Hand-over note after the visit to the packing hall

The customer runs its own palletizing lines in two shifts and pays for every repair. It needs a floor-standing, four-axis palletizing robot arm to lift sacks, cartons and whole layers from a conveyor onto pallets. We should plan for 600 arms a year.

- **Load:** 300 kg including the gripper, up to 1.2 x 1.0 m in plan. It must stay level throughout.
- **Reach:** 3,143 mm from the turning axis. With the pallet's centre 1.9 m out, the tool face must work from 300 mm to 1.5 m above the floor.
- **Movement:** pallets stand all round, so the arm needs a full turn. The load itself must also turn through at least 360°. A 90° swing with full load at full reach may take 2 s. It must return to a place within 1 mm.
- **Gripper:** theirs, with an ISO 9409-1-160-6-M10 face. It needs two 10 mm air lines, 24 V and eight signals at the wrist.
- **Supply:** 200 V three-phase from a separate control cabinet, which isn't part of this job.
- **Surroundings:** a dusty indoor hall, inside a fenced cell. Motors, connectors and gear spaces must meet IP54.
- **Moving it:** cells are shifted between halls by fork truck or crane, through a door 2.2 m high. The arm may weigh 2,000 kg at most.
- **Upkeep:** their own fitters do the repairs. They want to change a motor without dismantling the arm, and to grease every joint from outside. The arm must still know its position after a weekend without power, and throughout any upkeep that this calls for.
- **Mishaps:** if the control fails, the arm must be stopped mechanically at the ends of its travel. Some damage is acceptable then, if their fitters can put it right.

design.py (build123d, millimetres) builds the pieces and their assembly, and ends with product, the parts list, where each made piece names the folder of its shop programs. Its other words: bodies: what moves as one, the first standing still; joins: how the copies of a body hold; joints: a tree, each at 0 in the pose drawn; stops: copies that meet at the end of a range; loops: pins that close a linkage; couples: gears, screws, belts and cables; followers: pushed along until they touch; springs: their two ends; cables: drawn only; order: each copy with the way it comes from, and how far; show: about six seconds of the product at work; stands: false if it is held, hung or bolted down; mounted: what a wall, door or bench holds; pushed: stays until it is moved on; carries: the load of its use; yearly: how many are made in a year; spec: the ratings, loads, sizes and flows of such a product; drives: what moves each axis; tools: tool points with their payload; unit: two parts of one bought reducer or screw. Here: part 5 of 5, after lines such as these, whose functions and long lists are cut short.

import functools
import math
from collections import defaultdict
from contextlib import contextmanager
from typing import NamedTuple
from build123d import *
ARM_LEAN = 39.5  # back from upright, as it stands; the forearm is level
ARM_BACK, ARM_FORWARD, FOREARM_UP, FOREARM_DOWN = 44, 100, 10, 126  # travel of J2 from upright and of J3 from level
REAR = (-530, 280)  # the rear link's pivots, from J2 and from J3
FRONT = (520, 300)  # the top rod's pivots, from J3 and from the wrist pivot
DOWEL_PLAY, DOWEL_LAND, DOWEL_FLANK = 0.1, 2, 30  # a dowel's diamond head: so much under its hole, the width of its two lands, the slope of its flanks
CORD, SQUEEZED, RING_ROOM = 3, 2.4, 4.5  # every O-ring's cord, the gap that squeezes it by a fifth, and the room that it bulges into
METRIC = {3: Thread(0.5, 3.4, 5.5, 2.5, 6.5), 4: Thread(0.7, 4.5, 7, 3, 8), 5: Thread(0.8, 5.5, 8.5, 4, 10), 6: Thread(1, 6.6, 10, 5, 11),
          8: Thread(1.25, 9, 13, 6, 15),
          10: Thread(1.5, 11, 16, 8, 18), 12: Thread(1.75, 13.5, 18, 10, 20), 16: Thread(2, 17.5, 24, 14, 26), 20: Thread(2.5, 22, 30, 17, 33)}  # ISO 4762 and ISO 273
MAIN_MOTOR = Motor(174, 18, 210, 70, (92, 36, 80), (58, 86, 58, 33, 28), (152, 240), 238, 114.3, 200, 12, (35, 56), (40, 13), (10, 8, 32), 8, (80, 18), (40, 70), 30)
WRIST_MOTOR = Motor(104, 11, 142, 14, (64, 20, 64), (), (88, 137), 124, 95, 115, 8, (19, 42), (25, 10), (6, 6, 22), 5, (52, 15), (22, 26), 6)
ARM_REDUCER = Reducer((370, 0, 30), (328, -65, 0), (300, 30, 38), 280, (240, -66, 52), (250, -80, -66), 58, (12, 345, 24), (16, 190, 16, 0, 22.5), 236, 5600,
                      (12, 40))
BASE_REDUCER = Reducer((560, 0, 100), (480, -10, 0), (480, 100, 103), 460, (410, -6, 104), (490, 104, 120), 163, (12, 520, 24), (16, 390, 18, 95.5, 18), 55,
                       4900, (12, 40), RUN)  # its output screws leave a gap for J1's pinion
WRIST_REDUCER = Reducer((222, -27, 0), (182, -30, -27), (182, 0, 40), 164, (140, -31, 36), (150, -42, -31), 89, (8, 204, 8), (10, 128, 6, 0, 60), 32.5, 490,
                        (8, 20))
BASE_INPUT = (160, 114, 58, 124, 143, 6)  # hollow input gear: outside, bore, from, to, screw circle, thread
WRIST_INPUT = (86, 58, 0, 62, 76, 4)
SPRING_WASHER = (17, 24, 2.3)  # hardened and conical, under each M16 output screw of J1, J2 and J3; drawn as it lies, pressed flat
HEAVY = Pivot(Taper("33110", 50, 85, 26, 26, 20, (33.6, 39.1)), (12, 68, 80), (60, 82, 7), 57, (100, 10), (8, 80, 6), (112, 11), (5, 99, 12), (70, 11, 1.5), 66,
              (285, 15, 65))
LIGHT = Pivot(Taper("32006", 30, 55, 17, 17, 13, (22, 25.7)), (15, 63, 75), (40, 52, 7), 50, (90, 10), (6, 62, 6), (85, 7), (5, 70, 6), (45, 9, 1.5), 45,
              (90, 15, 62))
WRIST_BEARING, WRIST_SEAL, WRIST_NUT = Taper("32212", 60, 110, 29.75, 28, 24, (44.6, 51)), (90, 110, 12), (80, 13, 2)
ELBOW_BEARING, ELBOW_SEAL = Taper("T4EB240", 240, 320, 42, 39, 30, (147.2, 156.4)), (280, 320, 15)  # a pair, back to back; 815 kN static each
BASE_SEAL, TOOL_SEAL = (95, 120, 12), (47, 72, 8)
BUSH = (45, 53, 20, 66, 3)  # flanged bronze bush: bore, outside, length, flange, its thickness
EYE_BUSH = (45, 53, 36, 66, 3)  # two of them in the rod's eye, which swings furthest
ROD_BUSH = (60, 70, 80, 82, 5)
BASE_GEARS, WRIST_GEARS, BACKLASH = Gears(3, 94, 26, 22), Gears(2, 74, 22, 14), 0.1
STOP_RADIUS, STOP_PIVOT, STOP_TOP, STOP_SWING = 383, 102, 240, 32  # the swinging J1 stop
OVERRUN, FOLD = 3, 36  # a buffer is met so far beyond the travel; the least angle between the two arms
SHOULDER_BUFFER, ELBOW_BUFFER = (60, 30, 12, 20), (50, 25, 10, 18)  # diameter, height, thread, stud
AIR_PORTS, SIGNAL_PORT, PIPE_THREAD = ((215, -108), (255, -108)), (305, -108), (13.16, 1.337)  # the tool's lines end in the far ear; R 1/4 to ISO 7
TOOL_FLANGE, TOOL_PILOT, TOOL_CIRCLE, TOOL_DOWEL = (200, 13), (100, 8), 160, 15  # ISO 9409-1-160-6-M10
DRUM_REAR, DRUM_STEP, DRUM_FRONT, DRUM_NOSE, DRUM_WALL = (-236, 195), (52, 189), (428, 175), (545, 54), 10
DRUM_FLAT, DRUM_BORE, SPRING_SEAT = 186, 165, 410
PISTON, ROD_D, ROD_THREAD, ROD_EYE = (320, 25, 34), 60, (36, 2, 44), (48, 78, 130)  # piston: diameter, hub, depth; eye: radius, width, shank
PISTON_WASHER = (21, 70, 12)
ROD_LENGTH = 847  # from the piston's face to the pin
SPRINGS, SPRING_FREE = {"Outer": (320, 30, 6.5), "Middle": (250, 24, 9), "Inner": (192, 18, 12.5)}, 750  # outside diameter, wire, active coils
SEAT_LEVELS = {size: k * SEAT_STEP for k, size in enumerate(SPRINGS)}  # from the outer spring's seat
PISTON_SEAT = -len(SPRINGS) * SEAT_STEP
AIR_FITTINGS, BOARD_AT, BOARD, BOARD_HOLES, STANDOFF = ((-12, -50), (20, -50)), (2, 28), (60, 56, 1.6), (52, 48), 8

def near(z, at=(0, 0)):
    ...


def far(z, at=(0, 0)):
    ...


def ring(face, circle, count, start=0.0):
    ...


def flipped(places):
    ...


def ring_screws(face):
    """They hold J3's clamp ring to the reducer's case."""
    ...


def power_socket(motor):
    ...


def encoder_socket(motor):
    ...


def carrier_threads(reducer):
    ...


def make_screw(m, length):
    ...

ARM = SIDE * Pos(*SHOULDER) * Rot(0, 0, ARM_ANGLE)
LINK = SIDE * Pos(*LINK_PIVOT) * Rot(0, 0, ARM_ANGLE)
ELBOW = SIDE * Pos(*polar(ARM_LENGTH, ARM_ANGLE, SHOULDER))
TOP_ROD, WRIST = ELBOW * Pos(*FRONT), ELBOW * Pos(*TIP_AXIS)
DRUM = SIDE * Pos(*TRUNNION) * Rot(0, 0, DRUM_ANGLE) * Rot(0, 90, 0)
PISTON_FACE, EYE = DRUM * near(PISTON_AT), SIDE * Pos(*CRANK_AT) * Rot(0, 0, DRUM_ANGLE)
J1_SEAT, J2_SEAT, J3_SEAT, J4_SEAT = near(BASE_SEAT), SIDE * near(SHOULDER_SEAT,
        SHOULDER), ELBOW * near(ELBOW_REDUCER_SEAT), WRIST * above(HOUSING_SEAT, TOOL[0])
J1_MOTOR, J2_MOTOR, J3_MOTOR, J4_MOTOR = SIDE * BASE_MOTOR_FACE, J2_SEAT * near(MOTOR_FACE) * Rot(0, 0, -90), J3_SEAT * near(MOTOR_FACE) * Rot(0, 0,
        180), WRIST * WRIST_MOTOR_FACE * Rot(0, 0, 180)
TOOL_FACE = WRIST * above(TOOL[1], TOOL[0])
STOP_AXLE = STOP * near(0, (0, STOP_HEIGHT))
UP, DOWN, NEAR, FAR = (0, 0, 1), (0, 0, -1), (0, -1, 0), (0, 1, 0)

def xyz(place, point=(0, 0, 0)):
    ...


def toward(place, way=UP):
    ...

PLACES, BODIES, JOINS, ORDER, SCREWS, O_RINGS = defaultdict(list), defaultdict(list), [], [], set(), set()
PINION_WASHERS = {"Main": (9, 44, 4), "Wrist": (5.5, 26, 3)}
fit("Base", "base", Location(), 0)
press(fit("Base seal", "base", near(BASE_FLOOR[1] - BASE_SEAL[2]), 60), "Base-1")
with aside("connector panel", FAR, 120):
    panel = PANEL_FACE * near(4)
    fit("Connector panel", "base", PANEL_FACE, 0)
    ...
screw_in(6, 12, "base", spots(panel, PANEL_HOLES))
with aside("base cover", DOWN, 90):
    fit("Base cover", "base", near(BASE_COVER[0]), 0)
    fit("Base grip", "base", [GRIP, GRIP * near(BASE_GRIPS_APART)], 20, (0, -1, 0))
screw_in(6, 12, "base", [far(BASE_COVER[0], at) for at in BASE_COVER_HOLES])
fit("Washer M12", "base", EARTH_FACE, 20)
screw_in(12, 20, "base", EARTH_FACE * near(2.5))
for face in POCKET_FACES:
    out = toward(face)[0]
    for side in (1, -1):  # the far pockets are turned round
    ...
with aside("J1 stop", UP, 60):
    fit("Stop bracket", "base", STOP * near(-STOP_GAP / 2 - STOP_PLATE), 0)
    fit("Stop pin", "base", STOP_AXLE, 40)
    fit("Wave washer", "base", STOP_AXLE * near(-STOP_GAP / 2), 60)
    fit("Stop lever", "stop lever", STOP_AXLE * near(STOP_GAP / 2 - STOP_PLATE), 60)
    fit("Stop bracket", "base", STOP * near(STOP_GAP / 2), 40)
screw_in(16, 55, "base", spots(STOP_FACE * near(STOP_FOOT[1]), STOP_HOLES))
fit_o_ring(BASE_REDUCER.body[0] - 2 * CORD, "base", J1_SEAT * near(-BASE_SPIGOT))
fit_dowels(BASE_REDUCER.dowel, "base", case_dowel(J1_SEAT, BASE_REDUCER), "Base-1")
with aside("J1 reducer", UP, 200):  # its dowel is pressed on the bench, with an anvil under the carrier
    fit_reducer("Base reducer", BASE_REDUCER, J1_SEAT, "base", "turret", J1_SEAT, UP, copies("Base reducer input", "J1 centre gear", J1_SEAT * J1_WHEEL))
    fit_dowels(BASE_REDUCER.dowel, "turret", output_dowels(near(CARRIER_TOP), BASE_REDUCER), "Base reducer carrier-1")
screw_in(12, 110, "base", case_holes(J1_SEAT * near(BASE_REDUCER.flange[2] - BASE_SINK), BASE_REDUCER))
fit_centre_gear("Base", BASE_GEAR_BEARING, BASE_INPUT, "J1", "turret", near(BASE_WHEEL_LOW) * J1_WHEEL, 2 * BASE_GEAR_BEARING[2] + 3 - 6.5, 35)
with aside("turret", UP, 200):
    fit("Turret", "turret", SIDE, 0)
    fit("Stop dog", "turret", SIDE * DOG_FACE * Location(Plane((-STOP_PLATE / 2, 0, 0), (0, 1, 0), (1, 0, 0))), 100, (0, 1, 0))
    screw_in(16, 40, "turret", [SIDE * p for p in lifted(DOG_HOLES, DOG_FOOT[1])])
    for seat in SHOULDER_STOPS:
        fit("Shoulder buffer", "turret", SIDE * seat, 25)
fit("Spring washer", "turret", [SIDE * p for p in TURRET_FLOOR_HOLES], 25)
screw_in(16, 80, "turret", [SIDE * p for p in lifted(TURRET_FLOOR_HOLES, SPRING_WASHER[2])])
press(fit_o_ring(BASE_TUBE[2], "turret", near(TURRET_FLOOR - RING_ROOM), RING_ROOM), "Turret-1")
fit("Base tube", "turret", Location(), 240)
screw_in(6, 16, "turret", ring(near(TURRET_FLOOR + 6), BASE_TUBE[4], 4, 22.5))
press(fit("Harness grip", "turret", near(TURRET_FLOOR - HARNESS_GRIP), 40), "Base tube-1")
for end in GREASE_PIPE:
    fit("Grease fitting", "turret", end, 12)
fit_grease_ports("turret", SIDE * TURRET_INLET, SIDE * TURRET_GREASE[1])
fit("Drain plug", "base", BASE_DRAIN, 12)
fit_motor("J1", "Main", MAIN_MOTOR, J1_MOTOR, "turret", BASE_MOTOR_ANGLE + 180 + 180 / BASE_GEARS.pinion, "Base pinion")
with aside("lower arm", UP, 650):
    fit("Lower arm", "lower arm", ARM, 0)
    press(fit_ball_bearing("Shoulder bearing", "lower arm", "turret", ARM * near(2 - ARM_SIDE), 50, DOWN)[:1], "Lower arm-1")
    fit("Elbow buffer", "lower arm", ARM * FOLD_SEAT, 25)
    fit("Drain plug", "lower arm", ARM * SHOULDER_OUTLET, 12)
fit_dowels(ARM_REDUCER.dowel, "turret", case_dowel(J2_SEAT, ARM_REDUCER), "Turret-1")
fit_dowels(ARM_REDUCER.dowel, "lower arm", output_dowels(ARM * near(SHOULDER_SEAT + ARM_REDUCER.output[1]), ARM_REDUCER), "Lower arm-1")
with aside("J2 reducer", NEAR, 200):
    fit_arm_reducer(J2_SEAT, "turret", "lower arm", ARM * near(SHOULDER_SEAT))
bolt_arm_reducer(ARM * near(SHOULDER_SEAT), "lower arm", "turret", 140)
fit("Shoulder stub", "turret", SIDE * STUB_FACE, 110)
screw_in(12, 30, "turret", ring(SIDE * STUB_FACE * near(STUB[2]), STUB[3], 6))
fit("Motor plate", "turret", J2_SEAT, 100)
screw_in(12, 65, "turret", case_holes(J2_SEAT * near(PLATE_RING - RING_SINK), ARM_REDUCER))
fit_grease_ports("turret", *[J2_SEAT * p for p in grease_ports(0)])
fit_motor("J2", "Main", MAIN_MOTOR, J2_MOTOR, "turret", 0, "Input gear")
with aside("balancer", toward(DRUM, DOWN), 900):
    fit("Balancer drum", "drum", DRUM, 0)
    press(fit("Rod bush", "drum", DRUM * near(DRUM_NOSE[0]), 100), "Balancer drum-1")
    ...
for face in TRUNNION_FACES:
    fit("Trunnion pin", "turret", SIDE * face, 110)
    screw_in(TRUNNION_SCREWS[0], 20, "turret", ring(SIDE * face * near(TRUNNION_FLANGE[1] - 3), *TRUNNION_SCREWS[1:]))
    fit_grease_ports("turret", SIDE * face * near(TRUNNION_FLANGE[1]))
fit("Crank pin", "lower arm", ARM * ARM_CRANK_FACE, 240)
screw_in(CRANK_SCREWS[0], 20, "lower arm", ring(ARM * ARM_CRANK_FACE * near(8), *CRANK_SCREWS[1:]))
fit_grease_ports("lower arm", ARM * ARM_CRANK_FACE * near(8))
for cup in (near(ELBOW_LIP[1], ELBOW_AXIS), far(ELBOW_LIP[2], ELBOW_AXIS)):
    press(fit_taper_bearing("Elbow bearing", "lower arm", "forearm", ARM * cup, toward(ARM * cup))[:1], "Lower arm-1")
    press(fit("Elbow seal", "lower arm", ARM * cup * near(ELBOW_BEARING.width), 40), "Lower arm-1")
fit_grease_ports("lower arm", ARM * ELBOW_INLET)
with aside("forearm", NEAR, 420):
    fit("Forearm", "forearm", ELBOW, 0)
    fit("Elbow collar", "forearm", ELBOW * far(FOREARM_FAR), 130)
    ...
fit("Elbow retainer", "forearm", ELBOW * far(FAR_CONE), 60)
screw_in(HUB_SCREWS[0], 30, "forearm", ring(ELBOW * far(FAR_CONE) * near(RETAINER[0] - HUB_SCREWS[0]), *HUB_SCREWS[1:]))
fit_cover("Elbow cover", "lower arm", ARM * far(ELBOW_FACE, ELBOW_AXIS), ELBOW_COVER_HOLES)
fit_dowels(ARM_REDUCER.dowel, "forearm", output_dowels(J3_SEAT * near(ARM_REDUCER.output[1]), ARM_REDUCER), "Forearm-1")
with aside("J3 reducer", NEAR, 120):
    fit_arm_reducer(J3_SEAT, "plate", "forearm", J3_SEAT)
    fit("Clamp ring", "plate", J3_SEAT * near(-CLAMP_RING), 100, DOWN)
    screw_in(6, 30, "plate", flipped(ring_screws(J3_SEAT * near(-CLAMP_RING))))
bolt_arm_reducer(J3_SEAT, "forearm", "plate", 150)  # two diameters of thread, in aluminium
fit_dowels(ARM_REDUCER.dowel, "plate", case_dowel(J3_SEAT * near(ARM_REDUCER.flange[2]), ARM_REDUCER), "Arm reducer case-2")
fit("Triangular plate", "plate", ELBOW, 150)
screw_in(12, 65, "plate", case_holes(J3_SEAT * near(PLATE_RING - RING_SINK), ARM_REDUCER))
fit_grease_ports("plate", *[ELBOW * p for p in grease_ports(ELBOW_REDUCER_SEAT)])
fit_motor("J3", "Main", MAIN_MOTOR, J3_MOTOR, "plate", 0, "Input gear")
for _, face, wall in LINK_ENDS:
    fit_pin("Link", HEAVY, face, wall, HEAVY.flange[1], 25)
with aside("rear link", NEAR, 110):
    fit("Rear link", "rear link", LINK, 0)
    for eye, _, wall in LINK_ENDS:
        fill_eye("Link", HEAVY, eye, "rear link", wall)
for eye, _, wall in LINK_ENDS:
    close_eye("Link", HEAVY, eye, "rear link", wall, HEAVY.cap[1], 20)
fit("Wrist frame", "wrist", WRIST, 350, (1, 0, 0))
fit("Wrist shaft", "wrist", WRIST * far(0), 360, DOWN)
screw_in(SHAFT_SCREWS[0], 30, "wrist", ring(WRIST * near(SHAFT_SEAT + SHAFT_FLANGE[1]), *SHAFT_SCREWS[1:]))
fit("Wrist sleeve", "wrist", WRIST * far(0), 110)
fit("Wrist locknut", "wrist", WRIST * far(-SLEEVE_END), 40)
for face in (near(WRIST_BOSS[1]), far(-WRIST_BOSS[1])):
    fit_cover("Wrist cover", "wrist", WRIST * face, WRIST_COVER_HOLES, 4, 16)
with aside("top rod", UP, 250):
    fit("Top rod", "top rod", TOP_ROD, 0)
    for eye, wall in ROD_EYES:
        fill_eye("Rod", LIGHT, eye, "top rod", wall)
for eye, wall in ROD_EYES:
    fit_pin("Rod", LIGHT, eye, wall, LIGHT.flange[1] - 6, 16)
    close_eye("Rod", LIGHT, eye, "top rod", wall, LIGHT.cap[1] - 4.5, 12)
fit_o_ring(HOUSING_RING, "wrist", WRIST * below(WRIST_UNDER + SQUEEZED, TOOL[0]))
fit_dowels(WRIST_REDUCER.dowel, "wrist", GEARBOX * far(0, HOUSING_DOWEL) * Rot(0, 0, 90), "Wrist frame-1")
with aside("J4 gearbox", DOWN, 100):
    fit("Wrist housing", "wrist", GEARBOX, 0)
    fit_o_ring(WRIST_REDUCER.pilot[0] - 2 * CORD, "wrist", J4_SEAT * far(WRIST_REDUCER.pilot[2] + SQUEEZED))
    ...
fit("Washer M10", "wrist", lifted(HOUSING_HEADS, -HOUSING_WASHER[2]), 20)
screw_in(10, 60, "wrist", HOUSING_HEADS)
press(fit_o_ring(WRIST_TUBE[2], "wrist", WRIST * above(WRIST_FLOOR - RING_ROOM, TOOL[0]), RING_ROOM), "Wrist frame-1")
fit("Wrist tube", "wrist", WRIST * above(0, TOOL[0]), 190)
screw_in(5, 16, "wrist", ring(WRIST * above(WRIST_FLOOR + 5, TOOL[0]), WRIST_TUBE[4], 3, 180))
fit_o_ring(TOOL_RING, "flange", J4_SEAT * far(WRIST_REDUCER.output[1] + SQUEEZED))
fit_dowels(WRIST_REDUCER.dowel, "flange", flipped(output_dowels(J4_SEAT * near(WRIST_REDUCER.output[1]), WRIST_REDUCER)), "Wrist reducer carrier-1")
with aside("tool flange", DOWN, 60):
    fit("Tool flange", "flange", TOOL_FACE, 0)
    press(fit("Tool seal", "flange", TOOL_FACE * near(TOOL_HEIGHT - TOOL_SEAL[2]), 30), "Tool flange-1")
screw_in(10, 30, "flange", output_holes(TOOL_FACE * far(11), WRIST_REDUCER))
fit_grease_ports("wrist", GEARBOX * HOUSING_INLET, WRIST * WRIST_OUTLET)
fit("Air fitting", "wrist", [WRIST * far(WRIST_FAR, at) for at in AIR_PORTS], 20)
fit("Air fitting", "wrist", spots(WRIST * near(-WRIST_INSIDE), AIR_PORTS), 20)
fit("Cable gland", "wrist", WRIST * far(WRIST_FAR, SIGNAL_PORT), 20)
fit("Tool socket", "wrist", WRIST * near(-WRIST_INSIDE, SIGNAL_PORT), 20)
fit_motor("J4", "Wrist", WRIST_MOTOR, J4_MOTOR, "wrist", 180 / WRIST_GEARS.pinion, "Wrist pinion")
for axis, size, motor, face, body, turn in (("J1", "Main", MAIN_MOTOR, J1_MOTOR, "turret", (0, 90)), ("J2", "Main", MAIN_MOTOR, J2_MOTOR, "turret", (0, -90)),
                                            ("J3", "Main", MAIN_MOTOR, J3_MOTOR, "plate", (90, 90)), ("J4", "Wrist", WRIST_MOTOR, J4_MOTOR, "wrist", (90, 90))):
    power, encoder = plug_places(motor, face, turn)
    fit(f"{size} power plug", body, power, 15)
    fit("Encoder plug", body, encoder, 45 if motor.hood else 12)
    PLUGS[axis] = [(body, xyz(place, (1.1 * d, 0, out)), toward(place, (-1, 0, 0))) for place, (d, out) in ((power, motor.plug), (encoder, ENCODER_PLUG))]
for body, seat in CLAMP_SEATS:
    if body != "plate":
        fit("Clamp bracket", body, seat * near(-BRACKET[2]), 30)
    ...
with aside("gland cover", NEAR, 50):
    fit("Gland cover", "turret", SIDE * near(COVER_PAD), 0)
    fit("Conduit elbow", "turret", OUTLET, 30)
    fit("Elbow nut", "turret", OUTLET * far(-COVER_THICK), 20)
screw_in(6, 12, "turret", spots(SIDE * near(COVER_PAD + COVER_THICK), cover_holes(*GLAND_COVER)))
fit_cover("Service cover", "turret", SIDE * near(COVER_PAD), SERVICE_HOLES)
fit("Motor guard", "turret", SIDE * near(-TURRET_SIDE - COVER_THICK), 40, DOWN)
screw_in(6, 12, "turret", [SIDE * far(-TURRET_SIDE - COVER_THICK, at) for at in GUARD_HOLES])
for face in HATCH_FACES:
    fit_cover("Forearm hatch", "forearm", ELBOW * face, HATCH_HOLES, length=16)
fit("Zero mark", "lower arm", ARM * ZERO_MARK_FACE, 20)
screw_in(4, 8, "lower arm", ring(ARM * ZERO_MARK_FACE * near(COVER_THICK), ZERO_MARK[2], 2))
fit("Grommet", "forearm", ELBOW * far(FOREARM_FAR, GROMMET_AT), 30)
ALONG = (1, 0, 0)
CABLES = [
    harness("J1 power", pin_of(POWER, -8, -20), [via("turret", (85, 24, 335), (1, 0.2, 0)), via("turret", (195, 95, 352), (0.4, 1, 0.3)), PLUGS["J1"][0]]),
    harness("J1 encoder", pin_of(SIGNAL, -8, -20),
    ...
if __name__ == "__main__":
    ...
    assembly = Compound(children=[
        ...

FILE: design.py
        *[place * make_screw(8, 25) for place in PLACES["Screw M8x25"]],  # Screw M8x25
        *[place * make_screw(8, 30) for place in PLACES["Screw M8x30"]],  # Screw M8x30
        *[place * make_screw(8, 45) for place in PLACES["Screw M8x45"]],  # Screw M8x45
        *[place * make_screw(10, 30) for place in PLACES["Screw M10x30"]],  # Screw M10x30
        *[place * make_screw(10, 60) for place in PLACES["Screw M10x60"]],  # Screw M10x60
        *[place * make_screw(12, 20) for place in PLACES["Screw M12x20"]],  # Screw M12x20
        *[place * make_screw(12, 30) for place in PLACES["Screw M12x30"]],  # Screw M12x30
        *[place * make_screw(12, 35) for place in PLACES["Screw M12x35"]],  # Screw M12x35
        *[place * make_screw(12, 65) for place in PLACES["Screw M12x65"]],  # Screw M12x65
        *[place * make_screw(12, 110) for place in PLACES["Screw M12x110"]],  # Screw M12x110
        *[place * make_screw(16, 40) for place in PLACES["Screw M16x40"]],  # Screw M16x40
        *[place * make_screw(16, 55) for place in PLACES["Screw M16x55"]],  # Screw M16x55
        *[place * make_screw(16, 80) for place in PLACES["Screw M16x80"]],  # Screw M16x80
        *[place * make_screw(16, 140) for place in PLACES["Screw M16x140"]],  # Screw M16x140
        *[place * make_screw(16, 150) for place in PLACES["Screw M16x150"]],  # Screw M16x150
        *[place * make_screw(20, 40) for place in PLACES["Screw M20x40"]],  # Screw M20x40
    ])

# ================================================================ product
YELLOW, GREY, BLACK, RED, STEEL = "#f0cf14 paint", "#7f858b paint", "#1b1b1d paint", "#c42a44 paint", "steel"
MADE = {
    ("cast iron", GREY): ["Base"],
    ("ductile iron", YELLOW): ["Turret", "Motor plate", "Lower arm", "Triangular plate", "Rear link", "Top rod", "Balancer drum", "Rod eye"],
    ("aluminium A356", YELLOW): ["Forearm", "Wrist frame", "Wrist housing"],  # heat-treated to T6 at the foundry, for which the routes have no step
    ("mild steel S235", YELLOW): ["Gland cover", "Service cover", "Forearm hatch", "Wrist cover", "Elbow cover", "Drum cover", "Motor guard"],
    ("steel C45", YELLOW): ["Clamp ring"],
    ("mild steel S235", GREY): ["Connector panel", "Fork pocket", "Base cover"],
    ("mild steel S235", "blackened steel"): ["Clamp bracket", "Stop lever", "Zero mark"],
    ("ductile iron", "blackened steel"): ["Piston"],
    ("steel C45", "blackened steel"): ["Stop bracket", "Link cap", "Rod cap", "Base tube", "Wrist tube", "Tool flange"],
    ("steel C45", STEEL): ["Link spacer", "Rod spacer", "Wrist sleeve", "Elbow collar", "Elbow retainer"],
    ("alloy steel 42CrMo4", "blackened steel"): ["Link pin", "Rod pin", "Trunnion pin", "Crank pin", "Shoulder stub", "Wrist shaft", "Stop pin", "Stop dog"],
    ("alloy steel 42CrMo4", "chrome"): ["Balancer rod"],
    ("case-hardening steel 16MnCr5", STEEL): ["Base wheel", "Base pinion", "Wrist wheel", "Wrist pinion"],
    ("spring steel", BLACK): [f"{size} spring" for size in SPRINGS],
    ("rubber", "black rubber"): ["Harness grip", "Base grip"],
    ("FR4", "green plastic"): ["Battery board"],
}


def thread(male, d, pitch, place, length):
    """It starts at the place, and runs against its z."""
    return {"male": male, "d": d, "pitch": pitch, "from": xyz(place), "to": xyz(place, (0, 0, -length))}


def female(m, places, length):
    return [thread(False, m, METRIC[m].pitch, place, length) for place in places]


def bought(name, grams, finish=STEEL, material="steel", threads=()):
    return {"bought": name, "grams": grams, "finish": finish, "material": material, **({"threads": list(threads)} if threads else {})}


def motor_pieces(size, motor, name, grams):
    housing, stator, rotor, brake, cover, encoder, bearing, key, plug = grams
    socket, on_cover = motor.plug[0] - 8, motor.socket > motor.body
    coupling = [thread(True, socket, 1, power_socket(motor) * near(12), 8)]
    return {f"{size} motor housing": bought(name, housing, BLACK, "aluminium", () if on_cover else coupling),
            f"{size} motor stator": bought(name, stator, "copper"),
            f"{size} motor rotor": bought(name, rotor, threads=female(motor.end_screw, [far(-motor.shaft[1])], 3 * motor.end_screw)),
            f"{size} motor brake": bought(name, brake, "zinc steel"),
            f"{size} motor end cover": bought(name, cover, RED, "aluminium", coupling if on_cover else ()),
            f"{size} motor encoder": bought(name, encoder, RED, "aluminium", [thread(True, 12, 1, encoder_socket(motor) * near(8), 6)]),
            f"{size} motor bearing": bought(name, bearing),
            f"{size} motor key": bought("parallel key DIN6885 A {} x {} x {}".format(*motor.key), key),
            f"{size} power plug": bought(f"keyed angled power plug, 4 + 2 poles, {socket} mm coupling ring", plug, BLACK, "aluminium",
                                         [thread(False, socket, 1, far(0), 8)])}


def reducer_pieces(size, reducer, grams, hollow=None):
    m, name = reducer.output_screws[0], f"{'hollow ' * bool(hollow)}cycloidal reducer, {reducer.rated} N m, {reducer.ratio} to 1, with main bearings and output seal"
    parts = {f"{size} reducer case": bought(name, grams[0], BLACK, threads=() if hollow else female(6, flipped(ring_screws(Location())), 14)),
             f"{size} reducer bearing": bought(name, grams[1]),
             f"{size} reducer carrier": bought(name, grams[2], "blackened steel", threads=female(m, carrier_threads(reducer), 2.2 * m) if hollow else ())}
    if hollow:
        return parts | {f"{size} reducer input": bought(name, grams[3], threads=female(hollow[5], ring(near(hollow[3]), hollow[4], 6), 3 * hollow[5]))}
    return parts | {"Input gear": bought(name, grams[3])}


def two_rings(piece, parts, name, grams):
    return {f"{piece} {part}": bought(name, weight) for part, weight in zip(parts, grams)}


def seal(sizes, grams):
    return bought("rotary shaft seal {} x {} x {}, type A, NBR".format(*sizes), grams, "black rubber", "rubber NBR")


def locknut(name, d, sizes, grams):
    return bought(f"prevailing-torque bearing locknut with a friction ring, M{d}x{sizes[2]}, size {name}", grams, threads=[thread(False, d, sizes[2], near(sizes[1]), sizes[1])])


RINGS, TAPER = ("outer ring", "inner ring"), ("cup", "cone")
SERVO = "AC servo motor 200 V {} kW, {} N m at stall, 4000 rpm, with 90 V {} N m brake, shaft seal, absolute encoder and thermal protector"
BOUGHT = {
    **motor_pieces("Main", MAIN_MOTOR, SERVO.format(5.5, MAIN_MOTOR.stall, 70), (5200, 11000, 6500, 6000, 1200, 550, 450, 19, 220)),
    **motor_pieces("Wrist", WRIST_MOTOR, SERVO.format(1.4, WRIST_MOTOR.stall, 8), (1500, 1700, 1250, 850, 200, 150, 140, 6, 40)),
    **reducer_pieces("Base", BASE_REDUCER, (58000, 5500, 90000, 5000), BASE_INPUT),
    **reducer_pieces("Arm", ARM_REDUCER, (17500, 2600, 38000, 800)),
    **reducer_pieces("Wrist", WRIST_REDUCER, (4600, 600, 6500, 1400), WRIST_INPUT),
    **two_rings("Elbow bearing", TAPER, f"taper roller bearing {ELBOW_BEARING.name}, 240 x 320 x 42", (2700, 5700)),
    **two_rings("Shoulder bearing", RINGS, "ball bearing 6216 2RS", (750, 650)),
    **two_rings("Base wheel bearing", RINGS, "ball bearing 6820 C3", (145, 165)),
    **two_rings("Wrist wheel bearing", RINGS, "ball bearing 6810 C3", (24, 28)),
    **two_rings("Link bearing", TAPER, f"taper roller bearing {HEAVY.bearing.name}", (230, 360)),
    **two_rings("Rod bearing", TAPER, f"taper roller bearing {LIGHT.bearing.name}", (60, 110)),
    **two_rings("Wrist bearing", TAPER, f"taper roller bearing {WRIST_BEARING.name}", (400, 780)),
    "Base seal": seal(BASE_SEAL, 55), "Tool seal": seal(TOOL_SEAL, 25), "Link seal": seal(HEAVY.seal, 28), "Rod seal": seal(LIGHT.seal, 11),
    "Wrist seal": seal(WRIST_SEAL, 50), "Elbow seal": seal(ELBOW_SEAL, 330),
    "Link locknut": locknut("KM10", HEAVY.bearing.bore, HEAVY.nut, 140), "Rod locknut": locknut("KM6", LIGHT.bearing.bore, LIGHT.nut, 45),
    "Wrist locknut": locknut("KM12", WRIST_BEARING.bore, WRIST_NUT, 170),

    "Pivot bush": bought("flanged bronze bush with graphite plugs {} x {} x {}".format(*BUSH), 190, "bronze", "phosphor bronze"),
    "Eye bush": bought("flanged bronze bush with graphite plugs {} x {} x {}".format(*EYE_BUSH), 240, "bronze", "phosphor bronze"),
    "Rod bush": bought("flanged bronze bush with graphite plugs {} x {} x {}".format(*ROD_BUSH), 800, "bronze", "phosphor bronze"),
    **{f"{size} pinion washer": bought("shaft end washer {} x {} x {}".format(*sizes), grams)
       for (size, sizes), grams in zip(PINION_WASHERS.items(), (45, 12))},
    "Piston washer": bought("heavy washer {} x {} x {}".format(*PISTON_WASHER), 330),
    "Washer M10": {"bought": "ISO7089 M10"},  # 300 HV
    "Washer M12": {"bought": "ISO7089 M12"},
    **{f"O-ring {inside}x{CORD}": {"bought": f"ORING {inside}x{CORD}", "material": "rubber NBR", "finish": "black rubber"} for inside in sorted(O_RINGS)},
    "Spring washer": bought("hardened conical spring washer for M16 socket screws, {} x {} x {}".format(*SPRING_WASHER), 4, "blackened steel", "spring steel"),
    **{f"Dowel {d}x{length}": bought(f"hardened and ground diamond dowel pin, {d} m6 x {length}, head {d - DOWEL_PLAY:g} over its lands", grams)
       for (d, length), grams in ((ARM_REDUCER.dowel, 28), (WRIST_REDUCER.dowel, 6))},
    "Wave washer": bought("wave spring washer 31 x 44 x 0.6", 4, material="spring steel"),  # 4 high when free; drawn flat, filling its gap
    "Air fitting": bought("push-in fitting R1/4 with thread sealant, for 10 mm tube", 28, "nickel", "brass", [thread(True, *PIPE_THREAD, near(0), 7)]),
    "Cable gland": bought("cable gland M20x1.5, for 7 to 13 mm", 13, "black plastic", "PA6", [thread(True, 20, 1.5, near(0), 9)]),
    "Tool socket": bought("keyed panel socket M23, 19 poles, with M20x1.5 thread", 60, "nickel", "brass", [thread(True, 20, 1.5, near(0), 8)]),
    **{f"{joint} buffer": bought(f"polyurethane stop buffer {d} x {high}, M{m} stud", grams, "black rubber", "TPU", [thread(True, m, METRIC[m].pitch, near(0), stud)])
       for joint, (d, high, m, stud), grams in (("Shoulder", SHOULDER_BUFFER, 170), ("Elbow", ELBOW_BUFFER, 100))},
    "Grease nipple": bought("grease nipple M10x1, DIN 71412 A", 8, "zinc steel", threads=[thread(True, 10, 1, near(0), 6)]),
    "Grease fitting": bought("push-in grease fitting M10x1 with taper thread, for 6 mm pipe", 12, "nickel", "brass", [thread(True, 10, 1, near(0), 8)]),
    "Drain plug": bought("hexagon plug M10x1 with taper thread, DIN 909", 9, "zinc steel", threads=[thread(True, 10, 1, near(0), 8)]),
    "Encoder plug": bought("keyed angled encoder plug, 10 poles, M12 coupling ring", 25, BLACK, "aluminium", [thread(False, 12, 1, far(0), 6)]),
    "Clamp half": bought("clamp half for 36 mm corrugated conduit", 45, "black plastic", "PP"),  # its rib sits in a corrugation; both are drawn smooth
    "Conduit elbow": bought("conduit elbow M40x1.5 for 36 mm conduit", 140, "black plastic", "PA6", [thread(True, 40, 1.5, near(0), 12)]),
    "Elbow nut": bought("hex lock nut M40x1.5", 25, "zinc steel", threads=[thread(False, 40, 1.5, near(5), 5)]),
    "Grommet": bought("rubber grommet for a 56 mm hole", 20, "black rubber", "rubber NBR"),
    "Panel socket": bought("keyed heavy-duty panel socket, size 16 B, with insert", 240, "#8d9196 paint", "aluminium"),
    "Air bulkhead": bought("push-in bulkhead fitting M20x1.5 for 10 mm tube", 50, "zinc steel", "brass", [thread(True, 20, 1.5, near(0), 16)]),
    "Bulkhead nut": bought("hex lock nut M20x1.5", 6, "zinc steel", threads=[thread(False, 20, 1.5, near(3), 3)]),
    "Battery case": bought("panel battery case for 4 D cells, 6 V", 130, "black plastic", "ABS", female(4, [near(9)], 12)),
    "Battery lid": bought("lid of the battery case, with its contacts", 30, "black plastic", "ABS"),
    "Cell": bought("alkaline cell D, 1.5 V", 140, "zinc steel"),
    "Standoff": bought("hexagon standoff M3 x 8, male and female", 2, "brass", "brass", [thread(True, 3, 0.5, near(0), 4), *female(3, [near(STANDOFF)], 6)]),
    **{f"Screw M{m}x{length}": {"bought": f"ISO4762 M{m}x{length}", "finish": "blackened steel"} for m, length in sorted(SCREWS)},
}
PIECES = {name: {"folder": name.lower().replace(" ", "_"), "material": material, "finish": finish} for (material, finish), names in MADE.items()
          for name in names}
PIECES["Balancer rod"]["threads"] = [thread(True, *ROD_THREAD[:2], near(ROD_LENGTH - ROD_EYE[2] + ROD_THREAD[2]), ROD_THREAD[2])]
PIECES["Rod eye"]["threads"] = [thread(False, *ROD_THREAD[:2], Pos(-ROD_EYE[2], 0) * Rot(0, -90, 0), ROD_THREAD[2] + 4)]


def hinge(name, on, moves, place, axis=FAR, **more):
    return {"name": name, "type": "hinge", "on": on, "moves": moves, "at": xyz(place), "axis": list(axis), **more}


EFFICIENCY = 0.8


def drive(joint, size, copy, motor, reducer, speed, gears=None):
    """The rating is what the axis holds, and gives at low speed; the motor or the reducer sets it, whichever gives less. Both take 2.5 times that in
    starting, lifting and stopping. At full speed a main motor gives 13 N m without rest, so the controller paces the lifts of a full load by the motors' heat."""
    rated = round(min(reducer.rated, EFFICIENCY * motor.stall * reducer.ratio * (gears.wheel / gears.pinion if gears else 1)))
    return {"joint": joint, "by": [f"{size} motor stator-{copy}", f"{size} motor rotor-{copy}"], "rated": rated, "peak": 2.5 * rated, "speed": speed,
            "brake": True}


PAYLOAD = 300
product = {
    "name": "Four-axis palletizing robot",
    "yearly": 600,
    "pieces": PIECES | BOUGHT,
    "bodies": dict(BODIES),
    "joins": JOINS,
    "joints": [  # a hinge without a range goes only as far as its loop or its gearing takes it, not all round
        hinge("J1", "base", "turret", J1_SEAT, UP, range=[-180, 180]),
        hinge("J2", "turret", "lower arm", ARM, range=[ARM_LEAN - ARM_BACK, ARM_LEAN + ARM_FORWARD]),
        hinge("elbow", "lower arm", "forearm", ELBOW),
        hinge("J3", "forearm", "plate", ELBOW, range=[-FOREARM_DOWN, FOREARM_UP], after={"J2": 120}),  # with J2 further back the controller allows less
        hinge("wrist pivot", "forearm", "wrist", WRIST),
        hinge("J4", "wrist", "flange", TOOL_FACE, UP, range=[-270, 270]),
        hinge("rear link", "turret", "rear link", LINK),
        hinge("top rod", "plate", "top rod", TOP_ROD),
        hinge("drum", "turret", "drum", DRUM),
        {"name": "balancer rod", "type": "slide", "on": "drum", "moves": "balancer rod", "at": xyz(DRUM * near(DRUM_NOSE[0])), "axis": toward(DRUM),
         "range": [-52, 182]},
        hinge("J1 centre gear", "turret", "J1 centre gear", J1_SEAT, UP),
        hinge("J1 rotor", "turret", "J1 rotor", J1_MOTOR, UP),
        hinge("J2 rotor", "turret", "J2 rotor", J2_MOTOR),
        hinge("J3 rotor", "plate", "J3 rotor", J3_MOTOR),
        hinge("J4 centre gear", "wrist", "J4 centre gear", J4_SEAT, UP),
        hinge("J4 rotor", "wrist", "J4 rotor", J4_MOTOR, UP),
        hinge("stop lever", "base", "stop lever", STOP_AXLE, ALONG, range=[-STOP_SWING, STOP_SWING], holds_by=["Wave washer-1", "Stop lever-1"]),
    ],
    "loops": [{"between": ["rear link", "plate"], "at": xyz(ELBOW * Pos(*REAR)), "axis": list(FAR)},
              {"between": ["top rod", "wrist"], "at": xyz(WRIST * Pos(*FRONT)), "axis": list(FAR)},
              {"between": ["balancer rod", "lower arm"], "at": xyz(EYE), "axis": list(FAR)}],
    "couples": [{"follows": "J1 centre gear", "drive": "J1", "ratio": BASE_REDUCER.ratio, "between": ["Base reducer input-1", "Base reducer carrier-1"],
                 "unit": True},
                {"follows": "J1 rotor", "drive": "J1 centre gear", "ratio": -BASE_GEARS.wheel / BASE_GEARS.pinion,
                 "between": ["Base pinion-1", "Base wheel-1"]},
                {"follows": "J2 rotor", "drive": "J2", "ratio": ARM_REDUCER.ratio, "between": ["Input gear-1", "Arm reducer carrier-1"], "unit": True},
                {"follows": "J3 rotor", "drive": "J3", "ratio": -ARM_REDUCER.ratio, "between": ["Input gear-2", "Arm reducer carrier-2"], "unit": True},
                {"follows": "J4 centre gear", "drive": "J4", "ratio": -WRIST_REDUCER.ratio, "between": ["Wrist reducer input-1", "Wrist reducer carrier-1"],
                 "unit": True},
                {"follows": "J4 rotor", "drive": "J4 centre gear", "ratio": -WRIST_GEARS.wheel / WRIST_GEARS.pinion,
                 "between": ["Wrist pinion-1", "Wrist wheel-1"]}],
    "stops": [{"joint": "J2", "at": ARM_LEAN - ARM_BACK - OVERRUN, "between": ["Lower arm-1", "Shoulder buffer-1"]},
              {"joint": "J2", "at": ARM_LEAN + ARM_FORWARD + OVERRUN, "between": ["Lower arm-1", "Shoulder buffer-2"]},
              {"joint": "J3", "at": FOREARM_UP + OVERRUN, "between": ["Triangular plate-1", "Elbow buffer-2"]},
              {"joint": "J3", "at": -FOREARM_DOWN - OVERRUN, "between": ["Triangular plate-1", "Elbow buffer-3"]}],
    "followers": [{"joint": "stop lever", "between": ["Stop lever-1", "Stop dog-1"], "pushed": True}],
    "springs": [{"copy": f"{size} spring-1", "from": ["balancer rod", xyz(PISTON_FACE * near(PISTON_SEAT + level))],
                 "to": ["drum", xyz(DRUM * near(SPRING_SEAT + level))]} for size, level in SEAT_LEVELS.items()],
    "drives": [drive("J1", "Main", 1, MAIN_MOTOR, BASE_REDUCER, 85, BASE_GEARS),
               drive("J2", "Main", 2, MAIN_MOTOR, ARM_REDUCER, 90),  # the balancer takes all but 4,100 N m of the arm's and the load's moment
               drive("J3", "Main", 3, MAIN_MOTOR, ARM_REDUCER, 100),
               drive("J4", "Wrist", 1, WRIST_MOTOR, WRIST_REDUCER, 190, WRIST_GEARS)],
    "tools": [{"on": "Tool flange-1", "at": xyz(TOOL_FACE), "payload_kg": PAYLOAD}],
    "carries": [{"on": ["Tool flange-1"], "newtons": round(9.81 * PAYLOAD)}],
    "cables": CABLES,
    "order": ORDER,
    "show": [{"move": {"J2": 70, "J3": -55}, "seconds": 1.3},
             {"move": {"J2": 45, "J3": -15}, "seconds": 0.7},
             {"move": {"J1": 80, "J4": 180}, "seconds": 1.5},
             {"move": {"J2": 95, "J3": -35}, "seconds": 0.9},
             {"move": {"J2": 45, "J3": -5}, "seconds": 0.9},
             {"move": {"J1": 0, "J2": 0, "J3": 0, "J4": 0}, "seconds": 1.5}],
    "stands": False,
    "mounted": ["Base-1"],  # by eight M20 anchor bolts, inside a fenced cell whose gate stops the drives
    "spec": {"grams": 1724000,
             "volts": 200, "ip": 54,  # of motors, plugs and gear rooms; the hollow links have open windows
             "mates": [["Tool flange-1", f"PCD {TOOL_CIRCLE}"]]},
}
